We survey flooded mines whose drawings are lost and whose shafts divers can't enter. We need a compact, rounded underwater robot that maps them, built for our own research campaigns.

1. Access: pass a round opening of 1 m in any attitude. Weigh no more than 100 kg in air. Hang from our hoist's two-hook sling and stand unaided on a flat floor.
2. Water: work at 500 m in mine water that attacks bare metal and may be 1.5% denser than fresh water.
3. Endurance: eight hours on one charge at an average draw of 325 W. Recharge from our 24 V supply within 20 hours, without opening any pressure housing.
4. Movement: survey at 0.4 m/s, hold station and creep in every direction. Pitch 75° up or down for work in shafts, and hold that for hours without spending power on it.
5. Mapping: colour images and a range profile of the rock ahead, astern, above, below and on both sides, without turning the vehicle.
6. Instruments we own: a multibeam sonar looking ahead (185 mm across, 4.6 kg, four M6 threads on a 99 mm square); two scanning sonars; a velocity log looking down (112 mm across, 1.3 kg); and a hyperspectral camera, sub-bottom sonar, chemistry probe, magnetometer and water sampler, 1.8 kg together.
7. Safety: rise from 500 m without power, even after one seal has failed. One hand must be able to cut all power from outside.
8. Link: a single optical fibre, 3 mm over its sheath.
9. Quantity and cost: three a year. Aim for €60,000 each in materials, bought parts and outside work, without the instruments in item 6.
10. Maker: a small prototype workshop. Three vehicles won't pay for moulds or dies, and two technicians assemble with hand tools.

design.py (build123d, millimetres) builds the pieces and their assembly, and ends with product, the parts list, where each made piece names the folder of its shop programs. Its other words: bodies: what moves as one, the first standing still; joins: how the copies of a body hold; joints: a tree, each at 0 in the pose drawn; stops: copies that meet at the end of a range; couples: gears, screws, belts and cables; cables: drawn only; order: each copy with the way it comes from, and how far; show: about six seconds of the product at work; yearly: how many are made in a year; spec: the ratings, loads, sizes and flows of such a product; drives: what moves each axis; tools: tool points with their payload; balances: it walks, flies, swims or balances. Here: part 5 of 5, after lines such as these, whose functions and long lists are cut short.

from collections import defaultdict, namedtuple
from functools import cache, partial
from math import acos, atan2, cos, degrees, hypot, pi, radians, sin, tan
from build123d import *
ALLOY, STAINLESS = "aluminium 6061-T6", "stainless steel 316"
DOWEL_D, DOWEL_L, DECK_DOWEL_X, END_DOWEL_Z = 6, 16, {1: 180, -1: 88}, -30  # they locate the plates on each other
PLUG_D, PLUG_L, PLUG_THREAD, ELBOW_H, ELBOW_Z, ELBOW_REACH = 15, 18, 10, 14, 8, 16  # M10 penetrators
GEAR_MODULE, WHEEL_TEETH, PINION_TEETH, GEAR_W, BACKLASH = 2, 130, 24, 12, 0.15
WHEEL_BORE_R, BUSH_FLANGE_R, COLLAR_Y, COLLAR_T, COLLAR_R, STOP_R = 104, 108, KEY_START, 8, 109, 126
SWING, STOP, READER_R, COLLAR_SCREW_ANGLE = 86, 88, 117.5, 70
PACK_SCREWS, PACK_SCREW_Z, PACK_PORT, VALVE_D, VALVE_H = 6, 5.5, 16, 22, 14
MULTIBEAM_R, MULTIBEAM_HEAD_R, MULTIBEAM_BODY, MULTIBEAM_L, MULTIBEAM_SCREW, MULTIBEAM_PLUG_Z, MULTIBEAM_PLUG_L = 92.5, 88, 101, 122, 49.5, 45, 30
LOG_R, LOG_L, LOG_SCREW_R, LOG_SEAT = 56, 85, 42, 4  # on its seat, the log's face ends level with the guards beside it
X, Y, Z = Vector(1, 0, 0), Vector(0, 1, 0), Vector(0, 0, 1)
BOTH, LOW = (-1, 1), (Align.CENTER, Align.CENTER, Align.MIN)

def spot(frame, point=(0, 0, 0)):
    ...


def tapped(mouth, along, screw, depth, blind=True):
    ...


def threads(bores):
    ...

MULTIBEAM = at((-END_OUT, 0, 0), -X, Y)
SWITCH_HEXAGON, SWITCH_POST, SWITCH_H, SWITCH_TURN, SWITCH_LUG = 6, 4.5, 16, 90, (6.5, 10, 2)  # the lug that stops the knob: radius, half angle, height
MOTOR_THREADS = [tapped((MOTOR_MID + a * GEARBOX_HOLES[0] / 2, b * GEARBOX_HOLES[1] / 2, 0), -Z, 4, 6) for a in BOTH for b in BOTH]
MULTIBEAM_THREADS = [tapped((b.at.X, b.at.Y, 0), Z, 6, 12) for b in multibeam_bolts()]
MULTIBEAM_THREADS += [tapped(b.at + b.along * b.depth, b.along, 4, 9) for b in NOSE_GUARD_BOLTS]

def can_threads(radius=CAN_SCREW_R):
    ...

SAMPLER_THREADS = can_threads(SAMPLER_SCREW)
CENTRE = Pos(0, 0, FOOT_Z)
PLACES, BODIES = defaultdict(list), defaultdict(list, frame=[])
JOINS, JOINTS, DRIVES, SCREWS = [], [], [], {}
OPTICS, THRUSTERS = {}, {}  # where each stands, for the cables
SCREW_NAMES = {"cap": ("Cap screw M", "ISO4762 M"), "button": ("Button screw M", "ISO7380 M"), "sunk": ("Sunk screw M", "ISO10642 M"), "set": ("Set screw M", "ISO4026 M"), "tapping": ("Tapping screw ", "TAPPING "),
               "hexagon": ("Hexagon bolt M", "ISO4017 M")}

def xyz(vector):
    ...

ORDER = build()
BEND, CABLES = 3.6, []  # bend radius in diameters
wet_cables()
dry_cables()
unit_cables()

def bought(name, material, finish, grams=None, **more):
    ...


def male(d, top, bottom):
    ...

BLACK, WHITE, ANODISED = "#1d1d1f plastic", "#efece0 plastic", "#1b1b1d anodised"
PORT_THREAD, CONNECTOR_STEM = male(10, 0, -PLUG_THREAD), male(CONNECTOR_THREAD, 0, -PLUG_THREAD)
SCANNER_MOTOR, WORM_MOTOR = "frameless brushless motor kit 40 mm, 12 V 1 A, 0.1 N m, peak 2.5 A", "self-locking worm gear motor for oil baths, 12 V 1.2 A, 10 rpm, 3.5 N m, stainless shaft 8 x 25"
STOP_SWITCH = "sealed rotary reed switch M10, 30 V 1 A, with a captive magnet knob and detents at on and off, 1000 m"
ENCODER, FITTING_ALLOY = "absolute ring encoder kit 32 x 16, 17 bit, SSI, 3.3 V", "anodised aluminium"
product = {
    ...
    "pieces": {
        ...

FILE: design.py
        "Blank plug": bought("blanking plug M10 with O-ring", FITTING_ALLOY, "aluminium", 8, threads=PORT_THREAD),
        "Anode": bought("sacrificial anode on a plug M10 with O-ring, for fresh water", "magnesium alloy on aluminium", "zinc alloy", 9, threads=PORT_THREAD),
        "Relief valve": bought("pressure relief valve M10 with vacuum test port, opens at 1 bar, 1000 m", FITTING_ALLOY, "aluminium", 9, threads=PORT_THREAD),
        "Pack valve": bought("battery pressure relief valve M16 x 1.5, bore 10, opens at 1 bar, 1000 m", FITTING_ALLOY, "aluminium", 14, threads=male(PACK_PORT, 0, -PLUG_THREAD)),
        "Magnetic switch": bought(STOP_SWITCH, FITTING_ALLOY, "aluminium", 9, threads=PORT_THREAD),
        "Switch knob": bought(STOP_SWITCH, "anodised aluminium, with a potted magnet", "aluminium", 4),
        "Bladder": bought("oil compensating bladder M10, 6 ml", "rubber NBR on stainless steel", "black rubber", 14, threads=PORT_THREAD),
        "Computer": bought("embedded computer 12 V 45 W, with fan and four isolated RS-485 ports", "aluminium", "aluminium", 650),
        "Network switch": bought("gigabit network switch, 20 ports with 12 V feed, 12 V 8 W", "aluminium", "#30507a paint", 170),
        "Fibre converter": bought("10 Gb fibre converter 12 V 3 W", "aluminium", "aluminium", 60),
        "Inertial unit": bought("inertial measurement unit 5 V 1.5 W", "aluminium", "#d9741c paint", 25),
        "Contactor": bought("DC contactor 200 A, fused coil 9 to 36 V 0.3 A", "PBT-GF30", "black plastic", 190),
        "Converter": bought("DC converter 9 to 18 V in, 12 V 25 A out, with fuse", "aluminium", "black paint", 90),
        "Motor controller": bought("reversing brushless controller 7 to 26 V 30 A, on a serial bus", "FR4 on aluminium", "#2c62b0 plastic", 16),
        "Leak tape": bought("self-adhesive leak sensing tape 12 mm, 5 V", "PET", "#c8a040 plastic", 4, flexible=True),
        "Ideal diode": bought("ideal diode module 30 V 60 A, with XT90 inlet (45 A) and a charge terminal", "FR4 on aluminium", "#b02a22 paint", 25),
        "Fuse block": bought("blade fuse block, 5 ways, 32 V 100 A, with 30 A fuses and cover", "PBT-GF30", "black plastic", 110),
        "Charge fuse": bought("blade fuse 32 V 5 A in a solder-in holder", "PA66", "#c9a36a plastic", 2),
        "Cap socket": bought("keyed connector pair, 16 ways of 30 V 6 A, with the socket on a foot", "PA6", "white plastic", 6),
        "Spacer": bought("aluminium round spacer M3 x 8, plain, outside 6", "aluminium", "aluminium", 0.4),
        "Worm motor": bought(WORM_MOTOR, "zinc alloy and steel", "zinc alloy", 390, threads=threads(MOTOR_THREADS)),
        "Worm shaft": bought(WORM_MOTOR, STAINLESS, "stainless", 22),
        "Lip seal": bought("rotary shaft seal 8 x 22 x 7, type A, nbr", "rubber NBR", "black rubber", 5),
        "Bonded seal": bought("bonded seal M4, 4.5 x 7 x 1, nitrile in a stainless ring", STAINLESS, "stainless", 0.15),
        "Arc scale": bought("absolute magnetic arc scale, radius 117.5, sealed", "stainless steel and ferrite", "stainless", 22),
        "Read head": bought("absolute magnetic read head M10, 5 V, potted", STAINLESS, "stainless", 20, threads=male(10, 0, -COLLAR_T)),
        "Cell stack": bought("welded lithium-ion cell stack 4S10P of 21700 cells of 5 Ah, 14.4 V 50 Ah, sleeved, with end insulators and four return leads round the cells", "lithium-ion cells", "#3b8f6c plastic", 2840),
        "Protection board": bought("battery protection board 4S 40 A with fuse, thermistor, balancer, shunt and charge gauge on RS-485", "FR4", "green plastic", 35),
        "Multibeam sonar": bought("multibeam sonar 500 kHz, 12 to 36 V 22 W, 500 m", "anodised aluminium and polyurethane", "#232227 plastic", 4600, threads=threads(MULTIBEAM_THREADS)),
        "Scanning sonar": bought("scanning sonar 700 kHz, 12 V 4 W, 750 m", "anodised aluminium and polyurethane", BLACK, 330, threads=threads(can_threads())),
        "Velocity log": bought("Doppler velocity log 1 MHz, 12 V 4 W", "acetal and titanium", BLACK, 1300, threads=threads(can_threads(LOG_SCREW_R))),
        "Hyperspectral unit": bought("underwater hyperspectral camera 12 V 5 W", "anodised aluminium", ANODISED, 420, threads=threads(can_threads())),
        "Sub-bottom sonar": bought("sub-bottom profiler 12 V 6 W", "anodised aluminium and polyurethane", BLACK, 480, threads=threads(can_threads())),
        "Chemistry probe": bought("water chemistry probe (pH, oxygen, conductivity, pressure) 12 V 1 W", "acetal and titanium", BLACK, 260, threads=threads(can_threads())),
        "Magnetometer": bought("fluxgate magnetometer 12 V 0.5 W", "acetal", "white plastic", 60, threads=threads(can_threads(14))),
        "Water sampler": bought("water sampler with pump 12 V 5 W", "acetal", "#c9c9c4 plastic", 600, threads=threads(SAMPLER_THREADS)),
        "Lifting eye": bought("eye bolt M8 x 40, 140 kg, stainless A4", STAINLESS, "stainless", 62, threads=male(8, 0, -40)),
        "Cross dowel": bought("cross dowel barrel nut M8, 12 x 18, stainless", STAINLESS, "stainless", 12, threads=threads([tapped((0, 0, 6), -Z, 8, 12)])),
        "Wide washer": bought("wide washer ISO 7093 M5, 15 x 1.2, stainless", STAINLESS, "stainless", 1.5),
        "Cable tie": bought("cable tie 4.8 x 100", "PA6", "black plastic", 0.7, flexible=True),
        "Washer": {"bought": "ISO7089 M6", "material": STAINLESS, "finish": "stainless"},
        "Bracket insert": {"bought": "INSERT M4x8", "material": STAINLESS, "finish": "stainless"},
        "Latch insert": {"bought": "INSERT M5x10", "material": STAINLESS, "finish": "stainless"},
        "Dowel": {"bought": f"ISO2338 {DOWEL_D}x{DOWEL_L}", "material": STAINLESS, "finish": "stainless"},
        **{name: {"bought": f"{SCREW_NAMES[kind][1]}{d}x{length}", "material": STAINLESS, "finish": "stainless"} for name, (kind, d, length) in SCREWS.items()},  # in dry metal they are set with thread locker, in wet aluminium with isolating paste
    },
    "bodies": dict(BODIES),
    "joins": JOINS,
    "joints": JOINTS,
    "stops": [{"joint": "pendulum", "at": s * STOP, "between": ["Pendulum weight-1", "Reader collar-1"]} for s in BOTH]
    + [{"joint": "switch", "at": angle, "between": ["Switch knob-1", "Magnetic switch-1"]} for angle in (0, SWITCH_TURN)],
    "couples": [{"follows": "pinion", "drive": "pendulum", "ratio": -WHEEL_TEETH / PINION_TEETH, "between": ["Pinion-1", "Pendulum wheel-1"]}],
    "drives": DRIVES,
    "tools": [{"on": "Multibeam sonar-1", "at": xyz(spot(CENTRE * MULTIBEAM, (0, 0, MULTIBEAM_L))), "payload_kg": 0}],
    "balances": True,
    # Rails
    #   14.4 V, 113 A: four packs (4S10P, 50 Ah, 40 A fuse each) > pack cables > an ideal diode each > contactor > four bus feeds > two fuse blocks; the return is the bus bar.
    #     With the packs down to 12 V the converters draw 14 and 27 A at most, and the computer limits the thrusters' sum to 72 A: 28 A a pack, 38 A if one is lost, 99 A at most in a fuse block.
    #     The diodes keep the packs apart and an empty pack's plug dead. They share unevenly, so the computer also takes thrust back when any pack's gauge reads over 35 A.
    #     The coil's current runs from the contactor's inlet through the port cap socket and the magnetic switch, and back by the coil return; turning the knob to off cuts every rail.
    #   12 V, 25 A, main: fuse block > converter > power board, fused for computer 6.3 A, network switch 10 A, fibre converter 1 A and trigger board 3 A.
    #   12 V, 25 A, lasers: fuse block > second converter > trigger board, fused with 5 A for each laser (motor 2.5 A peak, lamps 1.4 A, laser and logic 0.2 A).
    #   24 V, 9 A, charging: charge socket > charge board (a charger for each pack: 3 A, 16.8 V, off at 0.3 A) > charge lead > 5 A charge fuse on the pack's side of its ideal diode. The packs stay in the robot.
    #   5 V: trigger board, 0.1 A, for read head and leak tape; computer, for the inertial unit. 3.3 V: each lamp board, 0.1 A, for its controller and encoder.
    # Motors
    #   8 thrusters, 24 A: a 30 A fuse and a 30 A controller each > phase cable > connector > wet cable. The fore and aft serial buses of the trigger board command them.
    #   Pendulum, 1.2 A, limited to 1.4 A: H-bridge on the trigger board > pendulum motor lead > connector > wet cable > two cores in the case. The worm holds it.
    #   6 scanner motors, 1 A, peak 2.5 A: a servo drive of its own on each lamp board > scanner motor cable. Laser lead and wet cable bring 12 V, RS-485 and SYNC.
    # Sensors
    #   Encoders: each on its lamp board, which latches the angle at SYNC and lights the lamps or, through the slip ring, the line laser for that frame.
    #   Camera shutters, read head and leak tape: trigger board, each by its lead.
    #   6 cameras, 3 sonars, velocity log, sub-bottom sonar, hyperspectral unit, chemistry probe, sampler, magnetometer and service plug: data and 12 V from the network switch.
    #   Pack gauges (charge, current, cell voltages, temperature, trips): protection board > pack cable > data lead > an isolated port of the computer each. At 325 W they are empty after 8.9 hours; it turns back on the gauges after 7.1, with a fifth in hand.
    #     The magnetometer sees 0.015 uT for each ampere a pack, 0.09 uT at cruise, and the gauges' currents take that out.
    #   Inertial unit and trigger board: computer, each by its lead. Tether: fibre converter > network switch.
    "cables": CABLES,
    "order": ORDER,
    "show": [
        {"light": True, "move": {**{name + " rotor": 180 for name in OPTICS if "laser" in name}, **{name + " propeller": 1080 for name in THRUSTERS if "heave" in name}}, "seconds": 1.2, "steady": True},
        {"move": {**{name + " rotor": 360 for name in OPTICS if "laser" in name}, **{name + " propeller": 1440 for name in THRUSTERS if "surge" in name}}, "seconds": 1.2, "steady": True},
        {"move": {**{name + " rotor": 540 for name in OPTICS if "laser" in name}, "pendulum": SWING, **{name + " propeller": 2880 for name in THRUSTERS if "surge" in name}}, "seconds": 1.5},
        {"move": {**{name + " rotor": 720 for name in OPTICS if "laser" in name}, "pendulum": -SWING, **{name + " propeller": 1440 for name in THRUSTERS if "sway" in name}}, "seconds": 2},
        {"move": {**{name + " rotor": 900 for name in OPTICS if "laser" in name}, "pendulum": 0, **{name + " propeller": 0 for name in THRUSTERS}}, "seconds": 1.5},
    ],
    "spec": {"grams": 90000, "volts": 14.4, "watts": 325, "run_hours": 8, "ip": 68},
}
